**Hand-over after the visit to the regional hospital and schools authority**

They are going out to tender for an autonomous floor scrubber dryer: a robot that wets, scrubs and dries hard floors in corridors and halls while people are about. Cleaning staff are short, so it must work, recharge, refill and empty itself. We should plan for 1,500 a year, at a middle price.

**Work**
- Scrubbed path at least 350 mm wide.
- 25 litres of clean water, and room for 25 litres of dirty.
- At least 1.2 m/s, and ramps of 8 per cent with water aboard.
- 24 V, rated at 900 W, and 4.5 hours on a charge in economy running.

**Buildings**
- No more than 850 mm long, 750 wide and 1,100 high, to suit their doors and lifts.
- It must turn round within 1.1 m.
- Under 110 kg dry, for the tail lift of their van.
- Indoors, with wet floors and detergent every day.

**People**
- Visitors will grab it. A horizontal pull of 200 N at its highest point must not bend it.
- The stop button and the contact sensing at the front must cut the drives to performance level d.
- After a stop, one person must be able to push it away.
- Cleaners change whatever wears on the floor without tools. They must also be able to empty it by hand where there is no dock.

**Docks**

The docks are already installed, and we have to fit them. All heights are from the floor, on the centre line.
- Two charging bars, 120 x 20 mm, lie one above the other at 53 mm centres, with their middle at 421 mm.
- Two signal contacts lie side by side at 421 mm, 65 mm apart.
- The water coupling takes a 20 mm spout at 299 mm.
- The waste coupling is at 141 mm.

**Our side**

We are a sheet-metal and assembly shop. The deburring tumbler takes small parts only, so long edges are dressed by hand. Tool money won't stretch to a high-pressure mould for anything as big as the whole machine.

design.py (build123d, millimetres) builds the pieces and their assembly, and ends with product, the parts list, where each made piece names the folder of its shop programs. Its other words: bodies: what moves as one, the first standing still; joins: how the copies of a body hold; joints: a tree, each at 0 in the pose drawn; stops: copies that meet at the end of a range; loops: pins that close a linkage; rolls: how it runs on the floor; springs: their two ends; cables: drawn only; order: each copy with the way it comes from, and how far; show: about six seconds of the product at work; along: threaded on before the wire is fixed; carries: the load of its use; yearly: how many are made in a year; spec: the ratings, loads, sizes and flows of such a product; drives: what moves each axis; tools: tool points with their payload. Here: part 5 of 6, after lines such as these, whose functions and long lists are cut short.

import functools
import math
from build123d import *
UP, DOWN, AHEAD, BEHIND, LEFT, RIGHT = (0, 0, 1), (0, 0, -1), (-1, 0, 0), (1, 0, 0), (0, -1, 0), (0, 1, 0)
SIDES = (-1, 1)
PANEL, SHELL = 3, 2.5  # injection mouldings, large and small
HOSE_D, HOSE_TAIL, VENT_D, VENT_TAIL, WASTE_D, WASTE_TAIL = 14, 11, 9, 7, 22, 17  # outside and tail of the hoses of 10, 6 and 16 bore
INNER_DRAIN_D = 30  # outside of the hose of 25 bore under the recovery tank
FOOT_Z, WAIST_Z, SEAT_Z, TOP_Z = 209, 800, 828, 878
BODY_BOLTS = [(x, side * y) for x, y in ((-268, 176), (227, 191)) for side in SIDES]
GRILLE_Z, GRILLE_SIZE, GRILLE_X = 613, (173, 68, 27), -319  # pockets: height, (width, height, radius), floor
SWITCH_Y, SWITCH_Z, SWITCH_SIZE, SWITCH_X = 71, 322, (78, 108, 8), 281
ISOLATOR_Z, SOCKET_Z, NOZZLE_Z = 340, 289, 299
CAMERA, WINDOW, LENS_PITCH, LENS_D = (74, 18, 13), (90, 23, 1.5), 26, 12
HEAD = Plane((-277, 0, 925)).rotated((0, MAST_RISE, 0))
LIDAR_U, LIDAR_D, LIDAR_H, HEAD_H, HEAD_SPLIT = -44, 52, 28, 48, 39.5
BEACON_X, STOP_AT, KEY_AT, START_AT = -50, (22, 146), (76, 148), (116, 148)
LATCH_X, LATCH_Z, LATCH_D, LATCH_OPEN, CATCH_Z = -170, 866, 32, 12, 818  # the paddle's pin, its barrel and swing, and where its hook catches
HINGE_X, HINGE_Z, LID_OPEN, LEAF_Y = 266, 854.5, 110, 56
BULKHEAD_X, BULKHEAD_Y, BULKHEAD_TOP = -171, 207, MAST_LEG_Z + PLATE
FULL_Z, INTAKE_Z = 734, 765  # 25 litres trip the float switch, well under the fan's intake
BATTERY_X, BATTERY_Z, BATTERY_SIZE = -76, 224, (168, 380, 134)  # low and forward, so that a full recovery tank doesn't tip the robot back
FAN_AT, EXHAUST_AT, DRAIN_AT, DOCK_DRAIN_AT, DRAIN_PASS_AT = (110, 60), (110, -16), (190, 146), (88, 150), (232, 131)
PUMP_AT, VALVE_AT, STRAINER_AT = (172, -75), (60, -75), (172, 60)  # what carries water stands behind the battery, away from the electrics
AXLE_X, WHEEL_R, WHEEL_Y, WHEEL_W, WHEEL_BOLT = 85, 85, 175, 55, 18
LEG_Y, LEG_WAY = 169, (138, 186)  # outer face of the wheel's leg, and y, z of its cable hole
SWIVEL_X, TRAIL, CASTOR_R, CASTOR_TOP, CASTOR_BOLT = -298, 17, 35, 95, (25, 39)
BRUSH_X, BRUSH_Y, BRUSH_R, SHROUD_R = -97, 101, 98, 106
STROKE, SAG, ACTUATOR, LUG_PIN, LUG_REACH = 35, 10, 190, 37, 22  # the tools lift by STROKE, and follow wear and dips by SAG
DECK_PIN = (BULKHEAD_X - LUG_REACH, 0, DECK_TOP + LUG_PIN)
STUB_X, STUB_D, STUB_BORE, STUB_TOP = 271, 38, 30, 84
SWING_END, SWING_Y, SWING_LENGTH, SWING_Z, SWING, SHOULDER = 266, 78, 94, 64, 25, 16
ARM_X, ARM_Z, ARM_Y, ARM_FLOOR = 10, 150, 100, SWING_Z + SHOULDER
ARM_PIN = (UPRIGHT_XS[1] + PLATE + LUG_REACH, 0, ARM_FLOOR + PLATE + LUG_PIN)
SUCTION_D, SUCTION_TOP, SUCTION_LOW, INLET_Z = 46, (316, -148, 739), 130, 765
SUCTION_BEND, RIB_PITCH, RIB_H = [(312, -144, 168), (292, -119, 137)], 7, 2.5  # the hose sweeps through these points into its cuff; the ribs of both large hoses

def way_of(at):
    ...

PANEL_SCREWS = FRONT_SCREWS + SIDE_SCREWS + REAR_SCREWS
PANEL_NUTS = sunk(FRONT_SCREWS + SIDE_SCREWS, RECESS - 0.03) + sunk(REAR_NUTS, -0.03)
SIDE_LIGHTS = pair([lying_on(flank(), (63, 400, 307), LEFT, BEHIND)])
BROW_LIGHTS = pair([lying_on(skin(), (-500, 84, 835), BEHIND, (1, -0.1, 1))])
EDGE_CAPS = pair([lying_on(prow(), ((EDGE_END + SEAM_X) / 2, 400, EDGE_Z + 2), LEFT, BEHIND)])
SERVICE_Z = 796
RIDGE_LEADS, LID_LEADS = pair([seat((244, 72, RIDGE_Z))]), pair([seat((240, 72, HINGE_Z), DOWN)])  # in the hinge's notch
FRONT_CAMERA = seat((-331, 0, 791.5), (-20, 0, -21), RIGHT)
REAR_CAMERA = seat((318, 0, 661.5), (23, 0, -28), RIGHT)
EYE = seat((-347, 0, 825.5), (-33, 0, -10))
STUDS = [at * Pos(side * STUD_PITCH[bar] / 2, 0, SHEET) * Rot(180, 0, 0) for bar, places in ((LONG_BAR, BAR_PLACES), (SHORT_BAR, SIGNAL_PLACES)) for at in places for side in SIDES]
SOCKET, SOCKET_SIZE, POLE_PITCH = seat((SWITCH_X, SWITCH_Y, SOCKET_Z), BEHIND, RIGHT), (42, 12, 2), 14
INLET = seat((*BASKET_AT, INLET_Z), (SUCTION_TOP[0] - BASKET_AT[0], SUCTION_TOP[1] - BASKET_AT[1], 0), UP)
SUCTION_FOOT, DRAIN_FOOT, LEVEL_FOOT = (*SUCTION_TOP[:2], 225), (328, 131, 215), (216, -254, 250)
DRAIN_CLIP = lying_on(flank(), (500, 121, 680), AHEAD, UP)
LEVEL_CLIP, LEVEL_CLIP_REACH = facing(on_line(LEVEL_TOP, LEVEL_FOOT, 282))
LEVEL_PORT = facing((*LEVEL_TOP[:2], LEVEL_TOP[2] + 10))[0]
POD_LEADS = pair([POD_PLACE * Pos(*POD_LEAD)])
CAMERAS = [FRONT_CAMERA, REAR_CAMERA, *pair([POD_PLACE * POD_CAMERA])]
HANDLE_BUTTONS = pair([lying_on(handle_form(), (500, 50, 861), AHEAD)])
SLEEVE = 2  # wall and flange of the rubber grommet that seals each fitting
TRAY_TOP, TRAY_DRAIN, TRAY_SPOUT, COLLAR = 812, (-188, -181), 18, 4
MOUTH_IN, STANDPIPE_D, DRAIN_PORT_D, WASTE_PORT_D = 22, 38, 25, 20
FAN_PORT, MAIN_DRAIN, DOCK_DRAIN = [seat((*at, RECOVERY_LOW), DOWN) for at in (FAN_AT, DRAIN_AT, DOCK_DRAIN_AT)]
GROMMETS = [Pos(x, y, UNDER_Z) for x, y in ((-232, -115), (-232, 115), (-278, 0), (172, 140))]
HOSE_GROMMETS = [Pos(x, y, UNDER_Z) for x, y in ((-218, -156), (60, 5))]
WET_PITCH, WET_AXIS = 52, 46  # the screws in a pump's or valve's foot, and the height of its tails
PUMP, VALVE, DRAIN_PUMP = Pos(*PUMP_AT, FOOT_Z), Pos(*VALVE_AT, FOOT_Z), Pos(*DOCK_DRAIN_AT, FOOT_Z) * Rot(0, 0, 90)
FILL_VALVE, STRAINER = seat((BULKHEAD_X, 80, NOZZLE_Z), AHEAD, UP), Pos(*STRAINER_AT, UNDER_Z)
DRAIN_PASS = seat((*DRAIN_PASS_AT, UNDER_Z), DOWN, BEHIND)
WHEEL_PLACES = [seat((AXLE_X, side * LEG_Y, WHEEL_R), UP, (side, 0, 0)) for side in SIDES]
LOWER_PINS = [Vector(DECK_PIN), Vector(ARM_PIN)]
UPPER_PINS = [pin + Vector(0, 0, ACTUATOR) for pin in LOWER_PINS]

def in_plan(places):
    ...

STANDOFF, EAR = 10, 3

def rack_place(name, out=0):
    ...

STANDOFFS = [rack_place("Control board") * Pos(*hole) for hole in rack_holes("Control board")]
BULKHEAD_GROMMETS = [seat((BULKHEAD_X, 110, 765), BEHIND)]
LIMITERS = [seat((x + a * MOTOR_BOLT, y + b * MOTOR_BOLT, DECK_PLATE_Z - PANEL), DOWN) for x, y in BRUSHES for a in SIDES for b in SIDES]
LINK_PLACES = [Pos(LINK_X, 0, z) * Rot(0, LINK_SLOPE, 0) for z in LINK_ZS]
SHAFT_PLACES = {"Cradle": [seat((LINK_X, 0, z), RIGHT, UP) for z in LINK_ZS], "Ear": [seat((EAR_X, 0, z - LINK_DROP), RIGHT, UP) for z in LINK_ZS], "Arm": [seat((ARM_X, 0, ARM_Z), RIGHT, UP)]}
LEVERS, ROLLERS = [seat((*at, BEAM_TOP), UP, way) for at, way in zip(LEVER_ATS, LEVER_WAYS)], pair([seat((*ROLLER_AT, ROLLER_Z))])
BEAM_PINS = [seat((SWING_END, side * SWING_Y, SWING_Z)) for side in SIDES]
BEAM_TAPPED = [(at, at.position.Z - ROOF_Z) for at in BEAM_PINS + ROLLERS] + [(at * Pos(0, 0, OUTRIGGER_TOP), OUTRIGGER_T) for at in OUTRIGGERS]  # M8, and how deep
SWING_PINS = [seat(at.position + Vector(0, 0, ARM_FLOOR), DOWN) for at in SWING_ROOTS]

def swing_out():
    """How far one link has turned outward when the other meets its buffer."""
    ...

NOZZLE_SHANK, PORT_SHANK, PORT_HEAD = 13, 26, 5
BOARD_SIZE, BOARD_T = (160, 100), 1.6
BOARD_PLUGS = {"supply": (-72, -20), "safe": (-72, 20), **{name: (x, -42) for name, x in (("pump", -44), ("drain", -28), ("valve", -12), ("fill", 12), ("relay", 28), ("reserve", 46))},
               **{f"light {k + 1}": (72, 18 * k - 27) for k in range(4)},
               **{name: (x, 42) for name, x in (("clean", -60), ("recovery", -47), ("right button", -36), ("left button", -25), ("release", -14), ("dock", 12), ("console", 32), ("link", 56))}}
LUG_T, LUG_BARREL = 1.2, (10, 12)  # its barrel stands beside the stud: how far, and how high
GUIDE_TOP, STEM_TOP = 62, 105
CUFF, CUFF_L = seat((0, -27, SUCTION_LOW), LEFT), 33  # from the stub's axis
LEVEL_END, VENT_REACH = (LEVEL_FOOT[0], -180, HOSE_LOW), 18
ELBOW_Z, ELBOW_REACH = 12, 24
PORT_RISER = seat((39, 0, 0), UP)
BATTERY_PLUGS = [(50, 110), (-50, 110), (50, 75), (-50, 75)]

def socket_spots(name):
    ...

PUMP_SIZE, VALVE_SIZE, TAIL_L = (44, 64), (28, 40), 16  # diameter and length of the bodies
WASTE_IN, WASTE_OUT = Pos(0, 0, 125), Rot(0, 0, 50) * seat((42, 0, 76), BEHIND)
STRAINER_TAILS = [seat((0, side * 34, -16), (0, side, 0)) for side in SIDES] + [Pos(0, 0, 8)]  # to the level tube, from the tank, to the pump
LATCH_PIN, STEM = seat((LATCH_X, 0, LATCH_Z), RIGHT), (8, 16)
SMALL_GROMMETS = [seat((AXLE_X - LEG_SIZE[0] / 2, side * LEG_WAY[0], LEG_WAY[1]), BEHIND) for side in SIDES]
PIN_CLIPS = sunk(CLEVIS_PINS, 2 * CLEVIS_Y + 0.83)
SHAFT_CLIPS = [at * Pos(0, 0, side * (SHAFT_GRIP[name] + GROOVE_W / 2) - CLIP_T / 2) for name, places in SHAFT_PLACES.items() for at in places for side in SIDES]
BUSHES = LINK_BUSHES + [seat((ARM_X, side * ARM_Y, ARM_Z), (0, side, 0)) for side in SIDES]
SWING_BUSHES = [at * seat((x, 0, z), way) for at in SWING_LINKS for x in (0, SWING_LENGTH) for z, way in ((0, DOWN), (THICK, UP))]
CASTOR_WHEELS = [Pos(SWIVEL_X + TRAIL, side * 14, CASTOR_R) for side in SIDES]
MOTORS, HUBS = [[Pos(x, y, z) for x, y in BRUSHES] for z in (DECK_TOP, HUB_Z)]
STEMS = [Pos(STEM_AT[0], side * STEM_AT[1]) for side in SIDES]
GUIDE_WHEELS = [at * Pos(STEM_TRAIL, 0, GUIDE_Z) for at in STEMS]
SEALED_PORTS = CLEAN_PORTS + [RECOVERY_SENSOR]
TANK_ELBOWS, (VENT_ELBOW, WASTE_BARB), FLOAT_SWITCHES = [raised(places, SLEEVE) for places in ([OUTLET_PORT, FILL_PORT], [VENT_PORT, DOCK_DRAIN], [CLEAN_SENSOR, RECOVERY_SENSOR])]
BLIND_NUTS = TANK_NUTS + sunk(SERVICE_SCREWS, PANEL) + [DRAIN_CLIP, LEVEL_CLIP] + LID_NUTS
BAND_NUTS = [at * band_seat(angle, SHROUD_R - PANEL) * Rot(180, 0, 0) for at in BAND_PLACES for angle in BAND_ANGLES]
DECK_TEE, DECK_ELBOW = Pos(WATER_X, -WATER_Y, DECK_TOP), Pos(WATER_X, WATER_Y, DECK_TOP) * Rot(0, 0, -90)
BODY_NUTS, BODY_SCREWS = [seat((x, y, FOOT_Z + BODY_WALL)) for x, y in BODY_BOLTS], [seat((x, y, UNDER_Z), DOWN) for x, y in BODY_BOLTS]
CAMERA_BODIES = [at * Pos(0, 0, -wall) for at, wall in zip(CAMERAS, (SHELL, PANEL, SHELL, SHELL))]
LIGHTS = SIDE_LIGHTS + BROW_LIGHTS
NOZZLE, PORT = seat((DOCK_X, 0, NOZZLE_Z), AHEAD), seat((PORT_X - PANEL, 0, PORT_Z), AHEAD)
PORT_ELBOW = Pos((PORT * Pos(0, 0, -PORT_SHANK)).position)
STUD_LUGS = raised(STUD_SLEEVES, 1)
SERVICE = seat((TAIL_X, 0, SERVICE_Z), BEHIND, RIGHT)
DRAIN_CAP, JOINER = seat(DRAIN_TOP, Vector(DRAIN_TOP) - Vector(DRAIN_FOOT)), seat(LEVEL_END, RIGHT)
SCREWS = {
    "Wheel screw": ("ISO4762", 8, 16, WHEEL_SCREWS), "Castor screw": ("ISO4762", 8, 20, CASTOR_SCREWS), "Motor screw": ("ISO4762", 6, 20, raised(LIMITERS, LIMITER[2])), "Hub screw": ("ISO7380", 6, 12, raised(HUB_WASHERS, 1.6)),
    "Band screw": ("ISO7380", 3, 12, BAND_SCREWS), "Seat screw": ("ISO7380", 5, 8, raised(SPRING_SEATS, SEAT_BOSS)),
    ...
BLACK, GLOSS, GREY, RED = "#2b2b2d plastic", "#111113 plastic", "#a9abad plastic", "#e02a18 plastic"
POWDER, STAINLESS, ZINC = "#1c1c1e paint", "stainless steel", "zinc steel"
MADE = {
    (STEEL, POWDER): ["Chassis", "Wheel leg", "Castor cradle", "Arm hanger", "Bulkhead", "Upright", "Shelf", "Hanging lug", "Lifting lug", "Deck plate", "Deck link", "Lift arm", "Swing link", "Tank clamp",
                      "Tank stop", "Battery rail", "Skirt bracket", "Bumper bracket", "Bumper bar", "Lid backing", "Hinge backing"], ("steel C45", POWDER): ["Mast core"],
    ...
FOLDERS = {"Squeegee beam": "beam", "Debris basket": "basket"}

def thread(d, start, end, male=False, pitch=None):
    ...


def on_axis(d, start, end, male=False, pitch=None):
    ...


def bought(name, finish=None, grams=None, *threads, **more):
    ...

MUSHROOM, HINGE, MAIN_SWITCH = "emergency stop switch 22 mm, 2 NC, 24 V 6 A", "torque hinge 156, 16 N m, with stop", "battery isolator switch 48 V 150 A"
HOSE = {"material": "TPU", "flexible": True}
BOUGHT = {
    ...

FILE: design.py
    "Hinge base": bought(HINGE, "blackened steel", 170), "Hinge leaf": bought(HINGE, "blackened steel", 150), "Speaker": bought("speaker 4 ohm 10 W", BLACK, 160),
    "Contact stud": bought("STUD M4x25"), "Contact nut": bought("ISO10511 M4"), "Port nut": bought("ISO4035 M16x1.5", STAINLESS), "Waste nut": bought("ISO4035 M20x1.5", STAINLESS),
    "Contact sleeve": bought("flanged copper spacer 7 x 13, tinned", "nickel", 3.5, material="copper"),
    **{f"{kind} lug": bought(f"angled crimp lug M4, {section} mm2", "nickel", grams, material="copper") for kind, section, grams in (("Power", 10, 4), ("Signal", 1, 2))},
    "Isolator": bought(MAIN_SWITCH, BLACK, 130), "Isolator knob": bought(MAIN_SWITCH, RED, 15), "Charging socket": bought("snap-in charging socket, 3 poles, 45 A", GREY, 30),
    "Safety edge": bought("safety edge 18 x 12, 24 V 10 mA, 8k2 end resistor", "black rubber", 150, material="rubber EPDM"), "Edge cap": bought("safety edge end cap", BLACK, 6),
    "Suction hose": bought("ribbed suction hose 38", "#222224 plastic", 240, **HOSE),
    "Drain elbow": bought("hose elbow M25 x 1.5 for 25 mm hose", BLACK, 30, on_axis(DRAIN_PORT_D, -13, -2, True, 1.5), material="PP"), "Drain hose": bought("ribbed drain hose 25", "#222224 plastic", 150, **HOSE), "Drain cap": bought("hose cap 35", BLACK, 35, material="TPE"),
    "Drain clip": bought("hose clip 35", BLACK, 8, material="PA6"), "Level clip": bought("hose clip 20", GREY, 5, material="PA6"),
    "Level elbow": bought("push-in hose elbow 13 to 6", BLACK, 10, material="PP"), "Level tube": bought("clear silicone hose 13 x 20", "clear", 110, material="silicone"), "Tube joiner": bought("hose reducer 13 to 10", BLACK, 4, material="PP")}
PIECES = {name: {"folder": FOLDERS.get(name, name.lower().replace(" ", "_")), "material": material, "finish": finish} for (material, finish), names in MADE.items() for name in names}
WET_SCREWS = [f"{name} screw" for name in ("Wheel", "Castor", "Motor", "Hub", "Band", "Seat", "Bracket", "Body", "Skirt", "Pump", "Strainer", "Keeper")]
PIECES |= BOUGHT | {name: bought(f"{standard} {'M' * (standard != 'TAPPING')}{d}x{length}", STAINLESS if name in WET_SCREWS else "blackened steel") for name, (standard, d, length, _) in SCREWS.items()}
PIECES["Link screw"]["threads"] = [on_axis(8, -11, -2, True)]
PIECES["Squeegee beam"]["threads"] = [thread(8, at.position, at.position - Vector(0, 0, depth)) for at, depth in BEAM_TAPPED]


def named(name, *numbers):
    return [f"{name}-{k}" for k in numbers]


def run(name, first, last):
    return named(name, *range(first, last + 1))


def firsts(*names):
    return [f"{name}-1" for name in names]


def every(name):
    return run(name, 1, len(SCREWS[name][3]))


def both_of(*names):
    return [copy for name in names for copy in named(name, 1, 2)]


def joined(how, host, *guests):
    return [[guest, host, how] for guest in guests]


def hinge(name, on, moves, at, axis, **more):
    return {"name": name, "type": "hinge", "on": on, "moves": moves, "at": [*at], "axis": [*axis], **more}


def put(names, way=UP, travel=60):
    return {"put": [names] if isinstance(names, str) else names, "from": [round(v, 4) for v in way], "travel": travel}


def led(names, *moves):
    return {"put": [names] if isinstance(names, str) else names, "path": [[round(v, 2) for v in move] for move in moves]}


def along_own(name, places, travel, numbers=None, sign=1):
    """Copies that go in along their own z, those of one direction in one step."""
    steps = {}
    for k in numbers or range(1, len(places) + 1):
        steps.setdefault(tuple(round(sign * v, 4) + 0 for v in way_of(places[k - 1])), []).append(f"{name}-{k}")
    return [put(names, way, travel) for way, names in steps.items()]


def driven(name, *numbers):
    return along_own(name, SCREWS[name][3], SCREWS[name][2] + 3, numbers)


def driven_inside(name):
    """Screws that are brought in through the floor opening of the empty body."""
    *_, length, places = SCREWS[name]
    starts = [way_of(at) * (length + 3) for at in places]
    return [led(f"{name}-{k}", start, Vector(0, 0, 600) - at.position - start, (0, 0, -450)) for k, (at, start) in enumerate(zip(places, starts), 1)]


def clipped(name, places, *numbers):
    return [put(f"{name}-{k}", -Plane(places[k - 1]).x_dir, 14) for k in numbers]


def group(name, first, *steps):
    return {"group": name, "steps": [{"put": [first] if isinstance(first, str) else first}, *steps]}


def camera_fixed(k):
    return [*driven("Camera screw", 2 * k - 1, 2 * k), put(f"Camera window-{k}", way_of(CAMERAS[k - 1]), 10)]


HANDS = {1: "left", 2: "right"}
OUT = {1: LEFT, 2: RIGHT}
TOOLS = {"deck": "deck", "squeegee": "lift arm"}  # and the body that its actuator lifts

BODIES = {
    "frame": ["Chassis-1"], "castor fork": ["Castor fork-1"],
    "lower link": ["Deck link-1", *run("Bush", 1, 4)], "upper link": ["Deck link-2", *run("Bush", 5, 8)],
    "deck": [*firsts("Deck plate", "Lifting lug", "Shroud"), *both_of("Ear shaft", "Brush motor", "Strip brush", "Skirt band"), *run("Shaft clip", 5, 8), *every("Motor screw"), *every("Band screw"), "Spring seat-2", *run("Band nut", 1, len(BAND_NUTS)),
             "Seat screw-2", *firsts("Deck tee", "Deck elbow"), *both_of("Elbow nut"), *run("Limiter", 1, len(LIMITERS))],
    "lift arm": ["Lift arm-1", "Lifting lug-2", *run("Bush", 9, 10), *both_of("Buffer", "Pivot screw", "Pivot nut")],
    "squeegee": [*firsts("Squeegee beam", "Front blade", "Rear blade", "Blade core", "Hose elbow", "Hose cuff", "Spirit level", "Flat lever", "Low lever"),
                 *both_of("Link screw", "Core insert", "Support stem", "Star knob", "Roller stud", "Roller sleeve", "Dome nut")],
    "lid": [*firsts("Lid", "Console", "Touchscreen", "Beacon", "Stop switch", "Stop button", "Key switch", "Start button", "Latch housing", "Hinge leaf", "Lid backing"), *both_of("Large switch nut", "Small switch nut", "Lid tie"),
            *every("Console screw"), *every("Grip screw"), *every("Leaf screw"), *every("Screen screw"), *run("Blind nut", 7, len(BLIND_NUTS)), *run("Medium grommet", 5, 6)],
    "paddle": ["Lid grip-1"]}
JOINTS = [
    hinge("castor swivel", "frame", "castor fork", (SWIVEL_X, 0, CASTOR_TOP - 15), UP),
    hinge("lower link", "frame", "lower link", LINK_PLACES[0].position, RIGHT), hinge("upper link", "frame", "upper link", LINK_PLACES[1].position, RIGHT),
    hinge("deck", "lower link", "deck", SHAFT_PLACES["Ear"][0].position, RIGHT), hinge("lift arm", "frame", "lift arm", (ARM_X, 0, ARM_Z), RIGHT),
    hinge("squeegee swing", "lift arm", "left swing link", SWING_PINS[0].position, UP, range=[-swing_out(), SWING]), hinge("right swing link", "lift arm", "right swing link", SWING_PINS[1].position, UP),
    hinge("squeegee", "left swing link", "squeegee", BEAM_PINS[0].position, UP),
    hinge("lid", "frame", "lid", (HINGE_X, 0, HINGE_Z), RIGHT, range=[0, LID_OPEN], holds_by=firsts("Hinge leaf", "Hinge base"), after={"latch": LATCH_OPEN}),
    hinge("latch", "lid", "paddle", LATCH_PIN.position, LEFT, range=[0, LATCH_OPEN], holds_by="hand")]
LOOPS = [{"between": ["deck", "upper link"], "at": [*SHAFT_PLACES["Ear"][1].position], "axis": [*RIGHT]}, {"between": ["squeegee", "right swing link"], "at": [*BEAM_PINS[1].position], "axis": [*UP]}]
DRIVES = []

for k, hand in HANDS.items():
    BODIES |= {f"{hand} wheel": named("Drive wheel", k), f"{hand} castor wheel": named("Castor wheel", k), f"{hand} swing link": [f"Swing link-{k}", *run("Swing bush", 4 * k - 3, 4 * k)],
               f"{hand} brush": [f"{name}-{k}" for name in ("Brush shaft", "Brush hub", "Hub washer", "Hub screw", "Disc brush", "Catch plate")] + run("Magnet", 3 * k - 2, 3 * k),
               f"{hand} support fork": named("Support fork", k), f"{hand} support wheel": named("Support wheel", k), f"{hand} wall roller": named("Wall roller", k)}
    JOINTS += [hinge(f"{hand} wheel", "frame", f"{hand} wheel", WHEEL_PLACES[k - 1].position, LEFT), hinge(f"{hand} castor wheel", "castor fork", f"{hand} castor wheel", CASTOR_WHEELS[k - 1].position, LEFT),
               hinge(f"{hand} brush", "deck", f"{hand} brush", MOTORS[k - 1].position, UP), hinge(f"{hand} wall roller", "squeegee", f"{hand} wall roller", ROLLERS[k - 1].position, UP),
               hinge(f"{hand} support swivel", "squeegee", f"{hand} support fork", (STEMS[k - 1] * Pos(0, 0, GUIDE_TOP)).position, UP),
               hinge(f"{hand} support wheel", f"{hand} support fork", f"{hand} support wheel", GUIDE_WHEELS[k - 1].position, LEFT)]
    DRIVES += [{"joint": f"{hand} wheel", "by": [f"Wheel stator-{k}", f"Drive wheel-{k}"], "rated": 10, "peak": 25, "speed": 942, "brake": True},
               {"joint": f"{hand} brush", "by": [f"Brush motor-{k}", f"Brush shaft-{k}"], "rated": 4, "peak": 10, "speed": 1620}]
for k, (tool, body) in enumerate(TOOLS.items(), 1):
    BODIES |= {f"{tool} actuator": [f"{name}-{k}" for name in ("Actuator", "Clevis pin", "Pin clip")], f"{tool} rod": [f"Actuator rod-{k}", f"Clevis pin-{k + 2}", f"Pin clip-{k + 2}"]}
    JOINTS += [{"name": f"{tool} float", "type": "turn-slide", "on": body, "moves": f"{tool} rod", "at": [*LOWER_PINS[k - 1]], "axis": [*UP], "about": [*RIGHT], "range": {"slide": [-2 * SAG, 0]}, "holds_by": "load"},
               {"name": f"{tool} lift", "type": "slide", "on": f"{tool} rod", "moves": f"{tool} actuator", "at": [*LOWER_PINS[k - 1]], "axis": [*DOWN], "range": [-SAG, STROKE]}]
    LOOPS += [{"between": ["frame", f"{tool} actuator"], "at": [*UPPER_PINS[k - 1]], "axis": [*RIGHT]}]
    DRIVES += [{"joint": f"{tool} lift", "by": [f"Actuator-{k}", f"Actuator rod-{k}"], "rated": 500, "peak": 750, "speed": 12, "brake": True}]  # the screw locks itself

JOINS = [
    *joined("weld", "Chassis-1", *both_of("Wheel leg", "Arm hanger", "Upright", "Battery rail"), *firsts("Castor cradle", "Bulkhead")), *joined("weld", "Shelf-1", *both_of("Upright"), "Bulkhead-1", *run("Tank stop", 1, 3)),
    ["Hanging lug-1", "Bulkhead-1", "weld"], ["Hanging lug-2", "Upright-2", "weld"], ["Lifting lug-1", "Deck plate-1", "weld"], ["Lifting lug-2", "Lift arm-1", "weld"],
    *joined("weld", "Bumper bar-1", *both_of("Bumper bracket")),
    *joined("press", "Deck link-1", *run("Bush", 1, 4)), *joined("press", "Deck link-2", *run("Bush", 5, 8)), *joined("press", "Lift arm-1", *run("Bush", 9, 10)),
    *joined("press", "Swing link-1", *run("Swing bush", 1, 4)), *joined("press", "Swing link-2", *run("Swing bush", 5, 8)),
    *[join for k in HANDS for join in joined("glue", f"Brush hub-{k}", *run("Magnet", 3 * k - 2, 3 * k)) + joined("magnet", f"Catch plate-{k}", *run("Magnet", 3 * k - 2, 3 * k))],
    *joined("press", "Blade core-1", *both_of("Core insert")), *joined("press", "Hose elbow-1", *firsts("Squeegee beam", "Hose cuff")), *joined("glue", "Squeegee beam-1", "Spirit level-1", *both_of("Roller stud")),
    *[[fitting, f"Tank grommet-{k}", "press"] for k, fitting in enumerate([*both_of("Tank elbow"), *firsts("Vent elbow", "Low water switch", "Full tank switch")], 1)], ["Hose barb-1", "Waste grommet-1", "press"],
    ["Drain barb-1", "Drain grommet-1", "press"], *joined("press", "Standpipe-1", *firsts("Standpipe grommet", "Fan sleeve")), *joined("press", "Suction fan-1", *firsts("Fan sleeve", "Exhaust hose")),
    *joined("press", "Clean tank-1", *run("Tank grommet", 1, 4), *firsts("Filler cap", "Tray collar")), *joined("glue", "Shelf-1", *both_of("Tank pad")), ["Port valve-1", "Drain port-1", "glue"],
    *joined("press", "Recovery tank-1", "Tank grommet-5", *firsts("Waste grommet", "Drain grommet", "Standpipe grommet", "Tank seal", "Inlet elbow")), ["Debris basket-1", "Inlet elbow-1", "press"],
    # The rivet nuts are knurled and upset behind the wall, and drawn as they go in
    *joined("press", "Body-1", *run("Panel nut", 1, len(PANEL_NUTS)), *run("Body nut", 1, len(BODY_NUTS)), *run("Blind nut", 3, 6)),
    *joined("press", "Recovery tank-1", *both_of("Blind nut")), *joined("press", "Lid-1", *run("Blind nut", 7, len(BLIND_NUTS))), *joined("press", "Lid backing-1", *both_of("Lid tie")),
    *joined("snap", "Body-1", *firsts("Service socket", "Level elbow"), *both_of("Handle button")), ["Charging socket-1", "Rear cover-1", "snap"],
    # Windows, lights and speaker are bonded with a seam of sealant
    *[[f"Camera window-{k}", f"{cover}-1", "glue"] for k, cover in enumerate(("Brow", "Rear cover", "Left pod", "Right pod"), 1)],
    *[[f"Marker light-{k}", f"{cover}-1", "glue"] for k, cover in enumerate(("Left panel", "Right panel", "Brow", "Brow"), 1)], ["Colour camera-1", "Brow-1", "glue"],
    *joined("glue", "Front panel-1", *firsts("Grille", "Speaker")), ["Safety edge-1", "Bumper-1", "glue"],
    *[[f"Contact stud-{k + 1}", (both_of("Power bar", "Signal bar"))[k // 2], "press"] for k in range(len(STUDS))],
    ["Suction hose-1", "Inlet elbow-1", "press"], *joined("press", "Drain hose-1", *firsts("Drain elbow", "Drain cap")), ["Drain clip-1", "Drain hose-1", "clamp"],
    *joined("press", "Level tube-1", *firsts("Level elbow", "Tube joiner")), ["Level clip-1", "Level tube-1", "clamp"]]

# Every screw that has no lock nut and goes into metal is set with thread locker, the roller studs and hub screws too; the link screws and levers are worked by hand
ORDER = [
    {"put": ["Chassis-1"]}, put([*both_of("Wheel leg", "Arm hanger"), "Castor cradle-1"], DOWN), put(["Bulkhead-1", *both_of("Upright", "Battery rail")]), put("Shelf-1", UP, 460), put(run("Tank stop", 1, 3)), put("Hanging lug-1", AHEAD), put("Hanging lug-2", BEHIND),
    *along_own("Grommet", GROMMETS + BULKHEAD_GROMMETS, 12), *along_own("Small grommet", SMALL_GROMMETS, 12), put(both_of("Medium grommet"), UP, 12), put(both_of("Tank pad"), UP, 20),
    put("Drain elbow-1", DOWN, 40), put("Drain nut-1", UP, 30),
    led(firsts("Actuator", "Actuator rod"), (-30, 0, 0), (0, 0, 300)), led(["Actuator-2", "Actuator rod-2"], (0, 0, -22), (8, 0, 0), (0, 0, -200)), put(both_of("Clevis pin"), RIGHT, 25), *clipped("Pin clip", PIN_CLIPS, 1, 2),
    put(both_of("Fan mount"), UP, 20), group("fan", "Suction fan-1", put("Fan sleeve-1", UP, 20)), led("@fan", (0, 0, 2), (0, 320, 0)), put(every("Fan screw"), UP, 170), put("Exhaust hose-1", DOWN, 60),
    led("Drain pump-1", (0, 0, 4), (0, 160, 0)), led(firsts("Solution pump", "Water valve"), (0, 0, 4), (0, -240, 0)), put("Fill valve-1", AHEAD), *driven("Pump screw"), put("Strainer-1", DOWN, 20), *driven("Strainer screw"),
    *[put([f"Wheel stator-{k}", f"Drive wheel-{k}"], OUT[k]) for k in HANDS], *driven("Wheel screw"),
    put([*firsts("Castor plate", "Castor fork"), *both_of("Castor wheel")], DOWN), *driven("Castor screw"), put(run("Castor nut", 1, 4), UP, 15),
    *[step for k in HANDS for step in (group(f"link {k}", f"Deck link-{k}", *along_own("Bush", BUSHES, 10, range(4 * k - 3, 4 * k + 1))), led(f"@link {k}", (0, 0, 16 if k == 1 else 4), (-200, 0, 0)))],
    put(both_of("Cradle shaft"), LEFT, 150), *clipped("Shaft clip", SHAFT_CLIPS, 1, 2, 3, 4),
    put("Spring seat-1", DOWN, 20), *driven("Seat screw", 1),
    group("lift arm", "Lift arm-1", put("Lifting lug-2"), *along_own("Bush", BUSHES, 10, (9, 10)), put(both_of("Buffer"), DOWN, 12),
          *[step for k in HANDS for step in (group(f"swing link {k}", f"Swing link-{k}", *along_own("Swing bush", SWING_BUSHES, 10, range(4 * k - 3, 4 * k + 1))), put(f"@swing link {k}", DOWN, 20))],
          put(both_of("Pivot screw"), DOWN, 35), put(both_of("Pivot nut"), UP, 15)),
    led("@lift arm", (0, 0, -45), (320, 0, 0)), put("Arm shaft-1", LEFT, 230), *clipped("Shaft clip", SHAFT_CLIPS, 9, 10), put("Clevis pin-4", RIGHT, 25), *clipped("Pin clip", PIN_CLIPS, 4),
    *[step for k, hand in HANDS.items() for step in (group(f"{hand} skirt", f"{hand.title()} skirt-1", put(run("Skirt bracket", 2 * k - 1, 2 * k), OUT[3 - k], 20), *driven("Skirt screw", *range(4 * k - 3, 4 * k + 1))),
                                                    put(f"@{hand} skirt", OUT[k], 90))],
    group("bumper frame", "Bumper bar-1", *[put(f"Bumper bracket-{k}", OUT[k], 20) for k in HANDS]), put("@bumper frame", DOWN, 200), *driven("Bracket screw", *range(1, 17)),
    group("deck", "Deck plate-1", put("Lifting lug-1"), put("Shroud-1", DOWN), *[put([f"Brush motor-{k}", f"Brush shaft-{k}"]) for k in HANDS], put(run("Limiter", 1, len(LIMITERS)), DOWN, 10), *driven("Motor screw"),
          *[step for k in HANDS for step in (group(f"hub {k}", f"Brush hub-{k}", put(run("Magnet", 3 * k - 2, 3 * k), DOWN, 8)), put(f"@hub {k}", DOWN, 40))], put(both_of("Hub washer"), DOWN, 20), *driven("Hub screw"),
          *[put(f"{name}-{k}", OUT[k], 120) for k in HANDS for name in ("Strip brush", "Skirt band")], *driven("Band screw"), *along_own("Band nut", BAND_NUTS, 8), put(firsts("Deck tee", "Deck elbow"), UP, 20), put(both_of("Elbow nut"), DOWN, 12),
          put("Spring seat-2", UP, 20), *driven("Seat screw", 2), put("Deck spring-1", UP, 30)),
    put("@deck", DOWN, 200), led(both_of("Ear shaft"), (0, -135, 0), (-220, 0, 0)), *clipped("Shaft clip", SHAFT_CLIPS, 5, 6, 7, 8), led("Clevis pin-3", (0, 24, 0), (0, 0, -22), (0, 110, 0), (-60, 0, 0), (0, 0, -140)), *clipped("Pin clip", PIN_CLIPS, 3),
    put("Battery-1", LEFT, 440), *[put(f"Skirt bracket-{4 + k}", OUT[k]) for k in HANDS], *driven("Bracket screw", *range(17, 21)), *driven("Battery screw"),
    put([*firsts("Computer", "Converter", "Key relay", "Traction driver", "Brush driver", "Fuse block", "Charge relay", "Safety relay", "Reserve battery"), *both_of("Contactor")], AHEAD), *driven("Rack screw"),
    put(run("Standoff", 1, len(STANDOFFS)), AHEAD, 12), put("Control board-1", AHEAD), *driven("Board screw"),
    group("clean tank", "Clean tank-1", *along_own("Tank grommet", SEALED_PORTS, 12, range(1, 5)), put(both_of("Tank elbow"), RIGHT, 16), put("Vent elbow-1", UP, 16), put("Low water switch-1", UP, 390)), put("@clean tank", UP, 460),
    put("Tank clamp-1", UP, 220), *driven("Clamp screw"),
    group("recovery tank", "Recovery tank-1", put(both_of("Blind nut"), UP, 20), put(firsts("Waste grommet", "Drain grommet", "Standpipe grommet"), DOWN, 12), put("Tank grommet-5", LEFT, 12),
          put("Standpipe-1", UP, 500), put(firsts("Hose barb", "Drain barb"), DOWN, 16), put("Full tank switch-1", LEFT, 70)), put("@recovery tank"),
    group("mast", "Mast core-1", put("Mast shell-1", AHEAD, 140), put("Lidar-1", -HEAD.z_dir, 50), *driven("Lidar screw"), put("Mast cover-1", (0.7, 0, 0.7), 60), *driven("Mast screw")), put("@mast", UP, 160), put(run("Mast washer", 1, 4), AHEAD, 10), *driven("Mast bolt"),
    group("tray", "Filler tray-1", put("Tray collar-1", UP, 12)), led("@tray", (0, 0, 42), (40, 0, 0), (0, 0, 200)), put("Latch keeper-1", UP, 30), *driven("Keeper screw"),
    *[group(f"{hand} pod", f"{hand.title()} pod-1", led(f"Depth camera-{k + 2}", way_of(CAMERAS[k + 1]) * -3, way_of(POD_LEADS[k - 1]) * -45), *camera_fixed(k + 2)) for k, hand in HANDS.items()],
    group("body", "Body-1", *along_own("Panel nut", PANEL_NUTS, 17), *[led(f"Body nut-{k}", (0, 0, 8), (-x / 4, -y / 4, 0), (0, 0, -40)) for k, (x, y) in enumerate(BODY_BOLTS, 1)],
          led("Hinge backing-1", (0, 0, -4), (-150, 0, 0), (0, 0, 60)), *driven("Backing screw"), put(run("Medium grommet", 3, 4), UP, 12), *along_own("Blind nut", BLIND_NUTS, 20, range(3, 7)),
          *along_own("Handle button", HANDLE_BUTTONS, 20),
          *[put(f"@{hand} pod", way_of(POD_LEADS[k - 1]), 20) for k, hand in HANDS.items()], *driven_inside("Pod screw"), put("Service socket-1", BEHIND, 25), put("Service plate-1", BEHIND, 10), *driven("Service screw")),
    led("@body", (0, 0, 660), (-90, 0, 0), (0, 0, 160)), *driven("Body screw"), *driven("Tank screw"), put(firsts("Tank seal", "Filler cap"), UP, 30),
    put("Inlet elbow-1", way_of(INLET), 120), led("Debris basket-1", way_of(INLET) * -20, (0, 0, 180)),
    *[group(f"bar {k + 1}", bar, put(run("Contact stud", 2 * k + 1, 2 * k + 2), AHEAD, 30)) for k, bar in enumerate(both_of("Power bar", "Signal bar"))],
    group("front panel", "Front panel-1", put(firsts("Grille", "Contact carrier"), AHEAD, 25), put("Speaker-1", BEHIND, 30), *[put(f"@bar {k}", AHEAD, 30) for k in (1, 2, 3, 4)], put(run("Contact sleeve", 1, len(STUDS)), BEHIND, 25),
          put([*both_of("Power lug"), *run("Signal lug", 1, 4)], BEHIND, 12), put(run("Contact nut", 1, len(STUDS)), BEHIND, 10), put("Fill nozzle-1", AHEAD, 50), put("Port nut-1", BEHIND, 40)),
    put("@front panel", AHEAD, 120), *driven("Panel screw", *range(1, 7)),
    group("brow", "Brow-1", led("Depth camera-1", way_of(FRONT_CAMERA) * -3, (120, 0, 20)), *camera_fixed(1), put("Colour camera-1", way_of(EYE), 25)),
    put("@brow", AHEAD, 140), led(every("Brow screw"), (100, 0, 0), (0, 0, 80)), *along_own("Marker light", LIGHTS, 12, (3, 4)),
    group("console", "Console-1", put("Touchscreen-1", DOWN, 20), *driven("Screen screw"), put(firsts("Beacon", "Key switch", "Start button"), UP, 35), put(firsts("Stop switch", "Stop button"), UP, 40),
          put(both_of("Large switch nut", "Small switch nut"), DOWN, 35)),
    group("lid backing", "Lid backing-1", put(both_of("Lid tie"), DOWN, 15)),
    group("lid", "Lid-1", *along_own("Blind nut", BLIND_NUTS, 20, range(7, len(BLIND_NUTS) + 1)), put(firsts("Latch housing", "Lid grip"), UP, 90), *driven("Grip screw"), led("@lid backing", (-110, 0, 0), (0, 0, 40)),
          put(run("Medium grommet", 5, 6), DOWN, 12), put("@console"), *driven("Console screw"), put(firsts("Hinge base", "Hinge leaf"), (0.7, 0, -0.7), 40), *driven("Leaf screw")),
    led("@lid", (4.8, 0, 0), (0, 0, 90)), *driven("Hinge screw"),
    group("bumper", "Bumper-1", put("Port plate-1", AHEAD, 30), *driven("Port screw"), put("Drain port-1", AHEAD, 50), put("Port valve-1", AHEAD, 25), put("Waste nut-1", BEHIND, 40), put("Port elbow-1", BEHIND, 15),
          put("Safety edge-1", AHEAD, 150), *along_own("Edge cap", EDGE_CAPS, 10), *driven("Edge screw")),
    put("@bumper", AHEAD, 180), *[put(named("Bumper screw", 2 * k - 1, 2 * k), OUT[k], 35) for k in HANDS],
    *[step for k, hand in HANDS.items() for step in (put(f"{hand.title()} panel-1", OUT[k]), *along_own("Marker light", LIGHTS, 12, [k]))],
    group("rear cover", "Rear cover-1", led("Depth camera-2", way_of(REAR_CAMERA) * -3, (-60, 0, 0)), *camera_fixed(2), put(firsts("Isolator", "Isolator knob"), BEHIND, 70), *driven("Isolator screw"), put("Charging socket-1", BEHIND, 60)),
    put("@rear cover", BEHIND, 220), *driven("Panel screw", *range(7, len(PANEL_SCREWS) + 1)),
    *along_own("Drain clip", [DRAIN_CLIP], 10), *along_own("Level clip", [LEVEL_CLIP], 10), *driven("Clip screw"), *along_own("Level elbow", [LEVEL_PORT], 26),
    put("Suction hose-1", DOWN, 20), put("Drain hose-1", BEHIND, 60), put("Drain cap-1", way_of(DRAIN_CAP), 32), put("Level tube-1", DOWN, 20), put("Tube joiner-1", RIGHT, 12),
    group("blade core", "Blade core-1", put(both_of("Core insert"), UP, 12), put("Front blade-1", AHEAD, 20), put("Rear blade-1", BEHIND, 20)),
    group("squeegee", "Squeegee beam-1", put("@blade core", DOWN), put("Spirit level-1", UP, 10), put(firsts("Flat lever", "Low lever"), UP, 25),
          *[put([f"{name}-{k}" for name in ("Support stem", "Support fork", "Support wheel")], DOWN, 30) for k in HANDS], put(both_of("Star knob"), UP, 15), put(both_of("Roller stud"), UP, 15),
          *[put([f"Roller sleeve-{k}", f"Wall roller-{k}"], UP, 50) for k in HANDS], put(both_of("Dome nut"), UP, 12), put("Hose elbow-1", UP, 30), put("Hose cuff-1", LEFT, 30)),
    put("@squeegee", BEHIND, 220), put(both_of("Link screw"), UP, 30), *[put([f"Disc brush-{k}", f"Catch plate-{k}"], DOWN, 40) for k in HANDS]]


def lead(d, *points, finish="black rubber"):
    """A cable or hose through corners, which are rounded. A body's name among them holds for those that follow."""
    body, bodies, corners = "frame", [], []
    for point in points:
        body, bodies, corners = (point, bodies, corners) if isinstance(point, str) else (body, bodies + [body], corners + [Vector(point)])
    legs = [end - start for start, end in zip(corners, corners[1:])]
    wanted = [0, *[3.4 * d * math.tan(math.radians(a.get_angle(b)) / 2) + 0.5 for a, b in zip(legs, legs[1:])], 0]
    shares = [min(1, (leg.length - 0.6) / (wanted[k] + wanted[k + 1] + 0.01)) for k, leg in enumerate(legs)]
    bends = [want * min(shares[max(k - 1, 0):k + 1]) for k, want in enumerate(wanted)]
    ends = [(bodies[at], corners[at] + leg.normalized() * sign * bends[at], leg.normalized()) for k, leg in enumerate(legs) for at, sign in ((k, 1), (k + 1, -1))]
    return {"d": d, "finish": finish, "through": [[on, [round(v, 2) for v in spot], [round(v, 4) for v in way]] for on, spot, way in ends]}


def hose(*points, d=HOSE_D):
    return lead(d, *points, finish="#cfd6d8 plastic")


def plugged(point, lane):
    """A point on the rack, and the point before it in the lane at that x."""
    return [point, Vector(lane, point.Y, point.Z)]


def socket(name, k, lane):
    return plugged((rack_place(name) * Pos(socket_spots(name)[k])).position, lane)


def terminal(name, lane):
    return plugged((rack_place("Control board", STANDOFF + BOARD_T) * Pos(*BOARD_PLUGS[name])).position, lane)


def across(d, start, end, *between, **more):
    """From one plug on the rack to another."""
    return lead(d, *start, *between, *end[::-1], **more)


def behind(at, *depths):
    return [(at * Pos(0, 0, -depth)).position for depth in depths]


def by_side(side, z, x, lane=-245, y=220):
    """From the front bay round the bulkhead's edge, and back along the tanks to x."""
    return [(lane, side * 176, z), (-188, side * y, z), (x, side * y, z)]


def round_rear(side, z):
    """On from there round the recovery tank's corner."""
    return [(192, side * 220, z), (266, side * 132, z)]


def battery_plug(k, up=0):
    x, z = BATTERY_PLUGS[k]
    return [(BATTERY_X + x, -BATTERY_SIZE[1] / 2 - out, BATTERY_Z + z + up) for out in (12, 46)]


def from_pole(k, up):
    """From a pole of the charging socket, over the pump, to the battery's side; the leads lie one above the other."""
    return [*behind(SOCKET * Pos(k * POLE_PITCH, 0), 26), (182, SWITCH_Y, SOCKET_Z + up), (182, -110, SOCKET_Z + up), (90, -236, BATTERY_Z + BATTERY_PLUGS[2][1] + up)]


def from_lug(k, reach):
    return behind(STUD_LUGS[k] * Pos(0, LUG_BARREL[0]), -LUG_BARREL[1], -reach)


def from_elbow(at, reach):
    return [(at * Pos(x, 0, ELBOW_Z)).position for x in (ELBOW_REACH, reach)]


def from_tail(at, size, side, *reaches):
    """The end of a pump's or valve's tail, and points beyond it."""
    return [(at * Pos(0, side * (size[1] / 2 + TAIL_L + reach), WET_AXIS)).position for reach in (0, *reaches)]


def from_coil(at):
    return behind(at, -WET_AXIS - 32, -WET_AXIS - 50)


def into_lid(side):
    """Along the tanks, down in a loop that gives the 45 mm which the open lid draws, and up through both grommets beside the hinge."""
    y = side * LID_LEADS[1].position.Y
    return [*by_side(side, 705, 0)[:2], *round_rear(side, 705), (266, side * 120, 610), (266, y, 610), (266, y, 720), (250, y, 822), "lid", (239, y, 867.5), (166, y, 867.5), (150, y, 846)]


def suction_bend():
    """The suction hose from its upright run to the cuff: its wall, and the rib that winds round it. The sweep rises with the lift arm, and its end follows the squeegee aside."""
    path = Edge.make_spline([Vector(p) for p in (SUCTION_FOOT, *SUCTION_BEND, (STUB_X, CUFF.position.Y - CUFF_L, SUCTION_LOW))], [Vector(DOWN), Vector(RIGHT)])
    count, radius = 4 * round(path.length / RIB_PITCH), SUCTION_D / 2 - RIB_H
    point = lambda along, spot, way: ["frame" if along < 0.1 else "lift arm" if along < 0.85 else "squeegee", [round(v, 2) for v in spot], [round(v, 4) for v in way]]
    rib = []
    for k in range(2, count - 1):
        across = Plane(path @ (k / count), x_dir=(path % (k / count)).cross(Vector(1, -1, 0)), z_dir=path % (k / count)).location * Rot(0, 0, 90 * k)
        rib.append(point(k / count, (across * Pos(radius, 0)).position, Plane(across).y_dir))
    wall = [point(along, path @ along, path % along) for along in (0, 0.3, 0.45, 0.6, 0.8, 1)]
    return [{"d": d, "finish": PIECES["Suction hose"]["finish"], "through": through} for d, through in ((2 * radius, wall), (2 * RIB_H, rib))]


LOOM_START, LID_FORK = (-256, 150, 560), (120, 72, 846)
PLUS = "#b3261c plastic"

# Supply. The 25.6 V 60 Ah battery (125 A fuse) feeds the isolator and then the fuse block, on 25 mm2: 113 A at the peak. The dock's bars and the rear socket charge it at 40 A, on 10 mm2.
#   The bars stay dead until the dock feeds the charge relay's coil through the signal bars; the control board reads this through an optocoupler.
#   The rear socket's outer poles are plus and minus. Its middle pole tells the battery's management board that a charger is plugged in, and the computer then keeps the drives off.
# 24 V drives, 103 A peak: fuse block, two contactors in series (25 mm2), both drivers (16 mm2).
#   Traction driver, 60 A: each hub motor's phases (30 A peak), encoder and brake, in one cable. Brush driver, 43 A: both brush motors (15 A peak), the fan (10 A), both actuators (3 A).
#   The traction driver ramps at 0.6 m/s2, which keeps the castor down on the rated 8% slope with a full recovery tank and the brushes pressing.
#   For more margin, the computer lifts the brushes on ramps, which it knows from its map. The drivers cap the continuous total at 900 W.
# Stop. The safety relay watches both contacts of the stop button and the safety edge, and drops both contactors and the feed of the pumps and valves, whatever the controllers do.
#   It closes again only at the start button, and only if both contactors' mirror contacts show them open.
#   While both handle buttons are held, the control board's unswitched 24 V lifts the brakes through the traction driver's release input, so that the robot can be pushed.
#   If the battery is flat, the reserve battery feeds the buttons and this release, and nothing else.
# 24 V control, 5 A: fuse block, control board; from there the pumps, both valves, the lights, the beacon and the key relay, and as inputs the three floats, the key and the buttons.
#   The clean tank's upper float shuts the fill valve. When the key is turned off, the board has the computer shut down, drops the key relay and sleeps.
# 12 V, 10 A: key relay (which also feeds the safety relay), converter, computer; from there the lidar (Ethernet), five cameras and service socket (USB), touchscreen (USB-C), speaker, and CAN to the drivers and the battery.
CABLES = [
    lead(10, *battery_plug(0), (150, -228, ISOLATOR_Z), (262, -120, ISOLATOR_Z), (262, SWITCH_Y - 21, ISOLATOR_Z), finish=PLUS),
    lead(10, *socket("Fuse block", 5, -246), *by_side(-1, 425, 0, -246, 222)[:2], *round_rear(-1, 425), (266, SWITCH_Y, 425), (266, SWITCH_Y, ISOLATOR_Z + 21), finish=PLUS),
    lead(10, *socket("Fuse block", 6, -248), *by_side(-1, 462, BATTERY_X - 50, -248, 224), *battery_plug(1)[::-1]),
    across(10, socket("Fuse block", 4, -262), socket("Contactor", 3, -262), finish=PLUS), across(10, socket("Contactor", 1, -258), socket("Second contactor", 2, -258), finish=PLUS),
    across(8, socket("Second contactor", 1, -272), socket("Traction driver", 2, -272), finish=PLUS), across(8, socket("Second contactor", 0, -262), socket("Brush driver", 3, -262), finish=PLUS),
    across(8, socket("Fuse block", 7, -238), socket("Traction driver", 5, -238)), across(8, socket("Fuse block", 0, -250), socket("Brush driver", 2, -250)),
    across(5, socket("Fuse block", 1, -280), socket("Key relay", 0, -250)), across(5, socket("Key relay", 3, -236), socket("Converter", 0, -236)), across(5, socket("Converter", 1, -238), socket("Computer", 0, -238)),
    across(4, socket("Key relay", 2, -240), socket("Safety relay", 0, -240)), across(3, terminal("relay", -232), socket("Key relay", 1, -232)),
    across(5, socket("Fuse block", 2, -230), terminal("supply", -230)), across(5, socket("Safety relay", 1, -244), terminal("safe", -244)),
    across(5, socket("Safety relay", 5, -284), socket("Contactor", 0, -284)), across(5, socket("Safety relay", 4, -276), socket("Second contactor", 3, -276)),
    across(8, socket("Fuse block", 3, -254), socket("Charge relay", 2, -254), finish=PLUS), across(8, socket("Charge relay", 1, -268), from_lug(0, 42), finish=PLUS), across(8, socket("Fuse block", 8, -256), from_lug(2, 42)),
    *[across(3, socket("Charge relay", 0, -240), from_lug(k, 40)) for k in (5, 6)], *[across(3, terminal("dock", -250), from_lug(k, 40)) for k in (4, 7)],
    lead(8, *from_pole(-1, 4), *battery_plug(2, 4)[::-1], finish=PLUS), lead(8, *from_pole(1, -4), *battery_plug(2, -4)[::-1]), lead(3, *from_pole(0, 14), *battery_plug(3, 4)[::-1]),
    lead(4, *socket("Computer", 12, -234), *by_side(-1, BATTERY_Z + BATTERY_PLUGS[3][1], 0, -234)[:2], *battery_plug(3)[::-1]),
    *[lead(7, *socket("Traction driver", k, -262), (-236, side * 121, 340), (-236, side * 121, 178), (-190, side * 166, 178), (-30, side * 162, 186), (10, side * LEG_WAY[0], LEG_WAY[1]), (AXLE_X, side * LEG_WAY[0], LEG_WAY[1]),
           (AXLE_X, side * LEG_WAY[0], WHEEL_R), (AXLE_X, side * (LEG_Y - 4), WHEEL_R)) for k, side in ((6, -1), (1, 1))],
    *[lead(6, *socket("Brush driver", k, -275), (-232, side * 109, 335), (-232, side * 109, 150), (-215, side * BRUSH_Y, 95), "deck", (-175, side * BRUSH_Y, 125), (BRUSH_X - 44, side * BRUSH_Y, 125)) for k, side in ((6, -1), (1, 1))],
    lead(6, *socket("Brush driver", 0, -240), *by_side(1, 480, -40), (40, 236, 330), (140, 205, 255), (140, 112, 255), (FAN_AT[0] + 23, FAN_AT[1] + 40, 255)),
    lead(4, *socket("Brush driver", 5, -285), (-248, -36, 330), (-248, -36, 232), "deck actuator", (DECK_PIN[0] - 17, -36, 232)),
    lead(4, *socket("Brush driver", 4, -280), *by_side(-1, 495, -100), (150, -222, 300), (ARM_PIN[0], -150, 256), "squeegee actuator", (ARM_PIN[0], -53, 256)),
    across(4, socket("Computer", 1, -240), socket("Traction driver", 3, -235)), across(4, socket("Traction driver", 0, -228), socket("Brush driver", 7, -228)), across(4, socket("Computer", 2, -255), terminal("link", -255)),
    across(3, terminal("release", -226), socket("Traction driver", 4, -226)), across(3, socket("Reserve battery", 0, -236), terminal("reserve", -236)),
    lead(4, *terminal("pump", -236), *by_side(1, 445, 150, y=226), (222, 180, 330), (222, 128, 330), (186, 108, 330), (186, -20, 330), (PUMP_AT[0], PUMP_AT[1], 320), (*PUMP_AT, FOOT_Z + WET_AXIS + PUMP_SIZE[0] / 2)),
    lead(4, *terminal("valve", -232), *by_side(1, 440, -10, y=230), (34, 226, 340), (34, VALVE_AT[1], 340), *from_coil(VALVE)[::-1]),
    lead(4, *terminal("drain", -240), *by_side(1, 435, 10, y=234), (DOCK_DRAIN_AT[0], 234, 310), (DOCK_DRAIN_AT[0], DOCK_DRAIN_AT[1] + 24, 300)),
    lead(4, *terminal("fill", -267), *from_coil(FILL_VALVE)[::-1]),
    lead(4, *terminal("clean", -235), (-235, 110, 765), (-150, 110, 765), (-100, 140, 780), (-70, 140, 780), behind(FLOAT_SWITCHES[0], -6)[0]),
    lead(3, *terminal("recovery", -245), *by_side(-1, FULL_Z - 12, 60), *behind(FLOAT_SWITCHES[1], -18, -6)),
    lead(3, *socket("Safety relay", 3, -250), (-226, 120, 325), (-226, 120, 180), (-250, 190, 45), (-245, 245, 45), (-245, 245, 57)),
    lead(5, *socket("Computer", 3, -272), (-272, 0, 750), (-272, 0, 880), (-269, 0, 935), HEAD.from_local_coords((LIDAR_U + LIDAR_D / 2, 0, 12))),
    lead(4, *socket("Computer", 4, -282), (-282, -20, 770), (-288, -20, 822), *behind(CAMERA_BODIES[0] * Pos(-20, 0), 28, CAMERA[2])), lead(3, *socket("Computer", 5, -278), (-278, 10, 770), *behind(EYE, 58, 20)),
    *[lead(4, *socket("Computer", k, -245), *by_side(side, 715, 150), *behind(POD_LEADS[side > 0], 22, -3), behind(CAMERA_BODIES[2 + (side > 0)], CAMERA[2])[0]) for k, side in ((11, -1), (6, 1))],
    lead(4, *socket("Computer", 10, -240), *by_side(-1, 690, 0)[:2], *round_rear(-1, 690), (274, -20, 700), *behind(CAMERA_BODIES[1], 32, CAMERA[2])),
    lead(4, *socket("Computer", 7, -262), *by_side(1, 760, 0, -232)[:2], *round_rear(1, 760), (266, 0, SERVICE_Z), *behind(SERVICE, 20)),
    lead(4, *socket("Computer", 8, -250), (-260, 0, GRILLE_Z), (GRILLE_X + PANEL + 24, 0, GRILLE_Z)),
    # Into the lid: the screen's own cable on the left; on the right a loom of twelve cores, from the safety relay and the control board
    lead(5, *socket("Computer", 9, -245), *into_lid(-1), (100, -60, 843), (70, -60, 843), (70, -60, TOP_Z - PANEL - 14)),
    lead(4, *socket("Safety relay", 2, LOOM_START[0]), LOOM_START), lead(4, *terminal("console", LOOM_START[0]), LOOM_START), lead(6, LOOM_START, *into_lid(1), LID_FORK),
    lead(4, "lid", LID_FORK, (20, 0, 846), (BEACON_X, 0, 846), (BEACON_X, 0, TOP_Z - 14)), *[lead(4, "lid", LID_FORK, (x, y - 50, 852), (x, y - 10, 852)) for x, y in (STOP_AT, KEY_AT, START_AT)],
    *[lead(3, *terminal(f"light {k}", -270), *by_side(side, 372, SIDE_LIGHTS[0].position.X - 40, y=232), *behind(SIDE_LIGHTS[side > 0], 24, 7)) for k, side in ((1, -1), (2, 1))],
    *[lead(3, *terminal(f"light {k}", -266), (-262, side * 70, 770), *behind(BROW_LIGHTS[side > 0], 32, 7)) for k, side in ((3, -1), (4, 1))],
    *[lead(3, *terminal(f"{hand} button", -260), *by_side(side, 750, 170, -228, 214), (235, side * 217, 780), (288, side * 207, 800), (329, side * 186, 826), (356, side * 137, 842),
           (367, side * 75, 850), behind(HANDLE_BUTTONS[side > 0], 10)[0] + Vector(0, side * 6, 0)) for hand, side in zip(HANDS.values(), SIDES)],
    # Hoses, with an ear clamp at each end that isn't drawn
    # Clean water: dock nozzle, fill valve, tank, strainer, pump, valve, both brushes. The level tube is joined to the strainer's inlet and the tank's top, and reads full from two thirds up
    # Its top has no clamp, so that it pulls off by hand and empties the tank
    hose(behind(NOZZLE, NOZZLE_SHANK + 16)[0], (BULKHEAD_X - WET_AXIS, 0, NOZZLE_Z), *from_tail(FILL_VALVE, VALVE_SIZE, -1)),
    hose(*from_tail(FILL_VALVE, VALVE_SIZE, 1, 20), (BULKHEAD_X - WET_AXIS, 214, 335), *from_elbow(TANK_ELBOWS[1], 68)[::-1]),
    hose(*from_elbow(TANK_ELBOWS[0], 50), (110, 226, 380), (172, 200, 310), (172, 152, 270), *behind(STRAINER * STRAINER_TAILS[1], -58, 0)),
    hose(*behind(STRAINER * STRAINER_TAILS[2], 2), (*STRAINER_AT, FOOT_Z + WET_AXIS), *from_tail(PUMP, PUMP_SIZE, 1)),
    hose(*from_tail(PUMP, PUMP_SIZE, -1, 48), *from_tail(VALVE, VALVE_SIZE, -1, 60)[::-1]),

    hose(*from_tail(VALVE, VALVE_SIZE, 1, 44), (*in_plan(HOSE_GROMMETS)[1], 85), "deck", *from_elbow(DECK_TEE, 115)[::-1]),
    hose("deck", from_elbow(DECK_TEE * Rot(0, 0, 90), 0)[0], from_elbow(DECK_ELBOW, 0)[0]),
    hose(*behind(JOINER, -20, -66), *behind(STRAINER * STRAINER_TAILS[0], -70, 0)),
    hose(*behind(LEVEL_PORT, VENT_REACH, VENT_REACH + 25), (105, -214, 638), (10, -208, 700), *from_elbow(VENT_ELBOW, 60)[::-1], d=VENT_D),
    # What is spilt at the filler runs from the tray to the floor
    hose((*TRAY_DRAIN, BULKHEAD_TOP - TRAY_SPOUT), (*TRAY_DRAIN, 350), *behind(HOSE_GROMMETS[0], -50, 30)),
    # Dirty water: the suction hose's bend, the drain by hand, and the drain to the dock
    *suction_bend(),
    lead(INNER_DRAIN_D, *behind(MAIN_DRAIN, -SLEEVE - 18, -SLEEVE - 52), *behind(DRAIN_PASS, 62, 28)),
    hose(*behind(WASTE_BARB, -18), *behind(DRAIN_PUMP * WASTE_IN, 0), d=WASTE_D),
    hose(*behind(DRAIN_PUMP * WASTE_OUT, 0, -76), (-165, 226, 285), (-268, 135, 285), (-267, 0, 285), *behind(PORT_ELBOW * PORT_RISER, -46, -32), d=WASTE_D)]


def tools_at(lift, slot):
    return {"move": {f"{tool} {joint}": at for tool in TOOLS for joint, at in (("lift", lift), ("float.slide", slot))}, "seconds": 0.8}
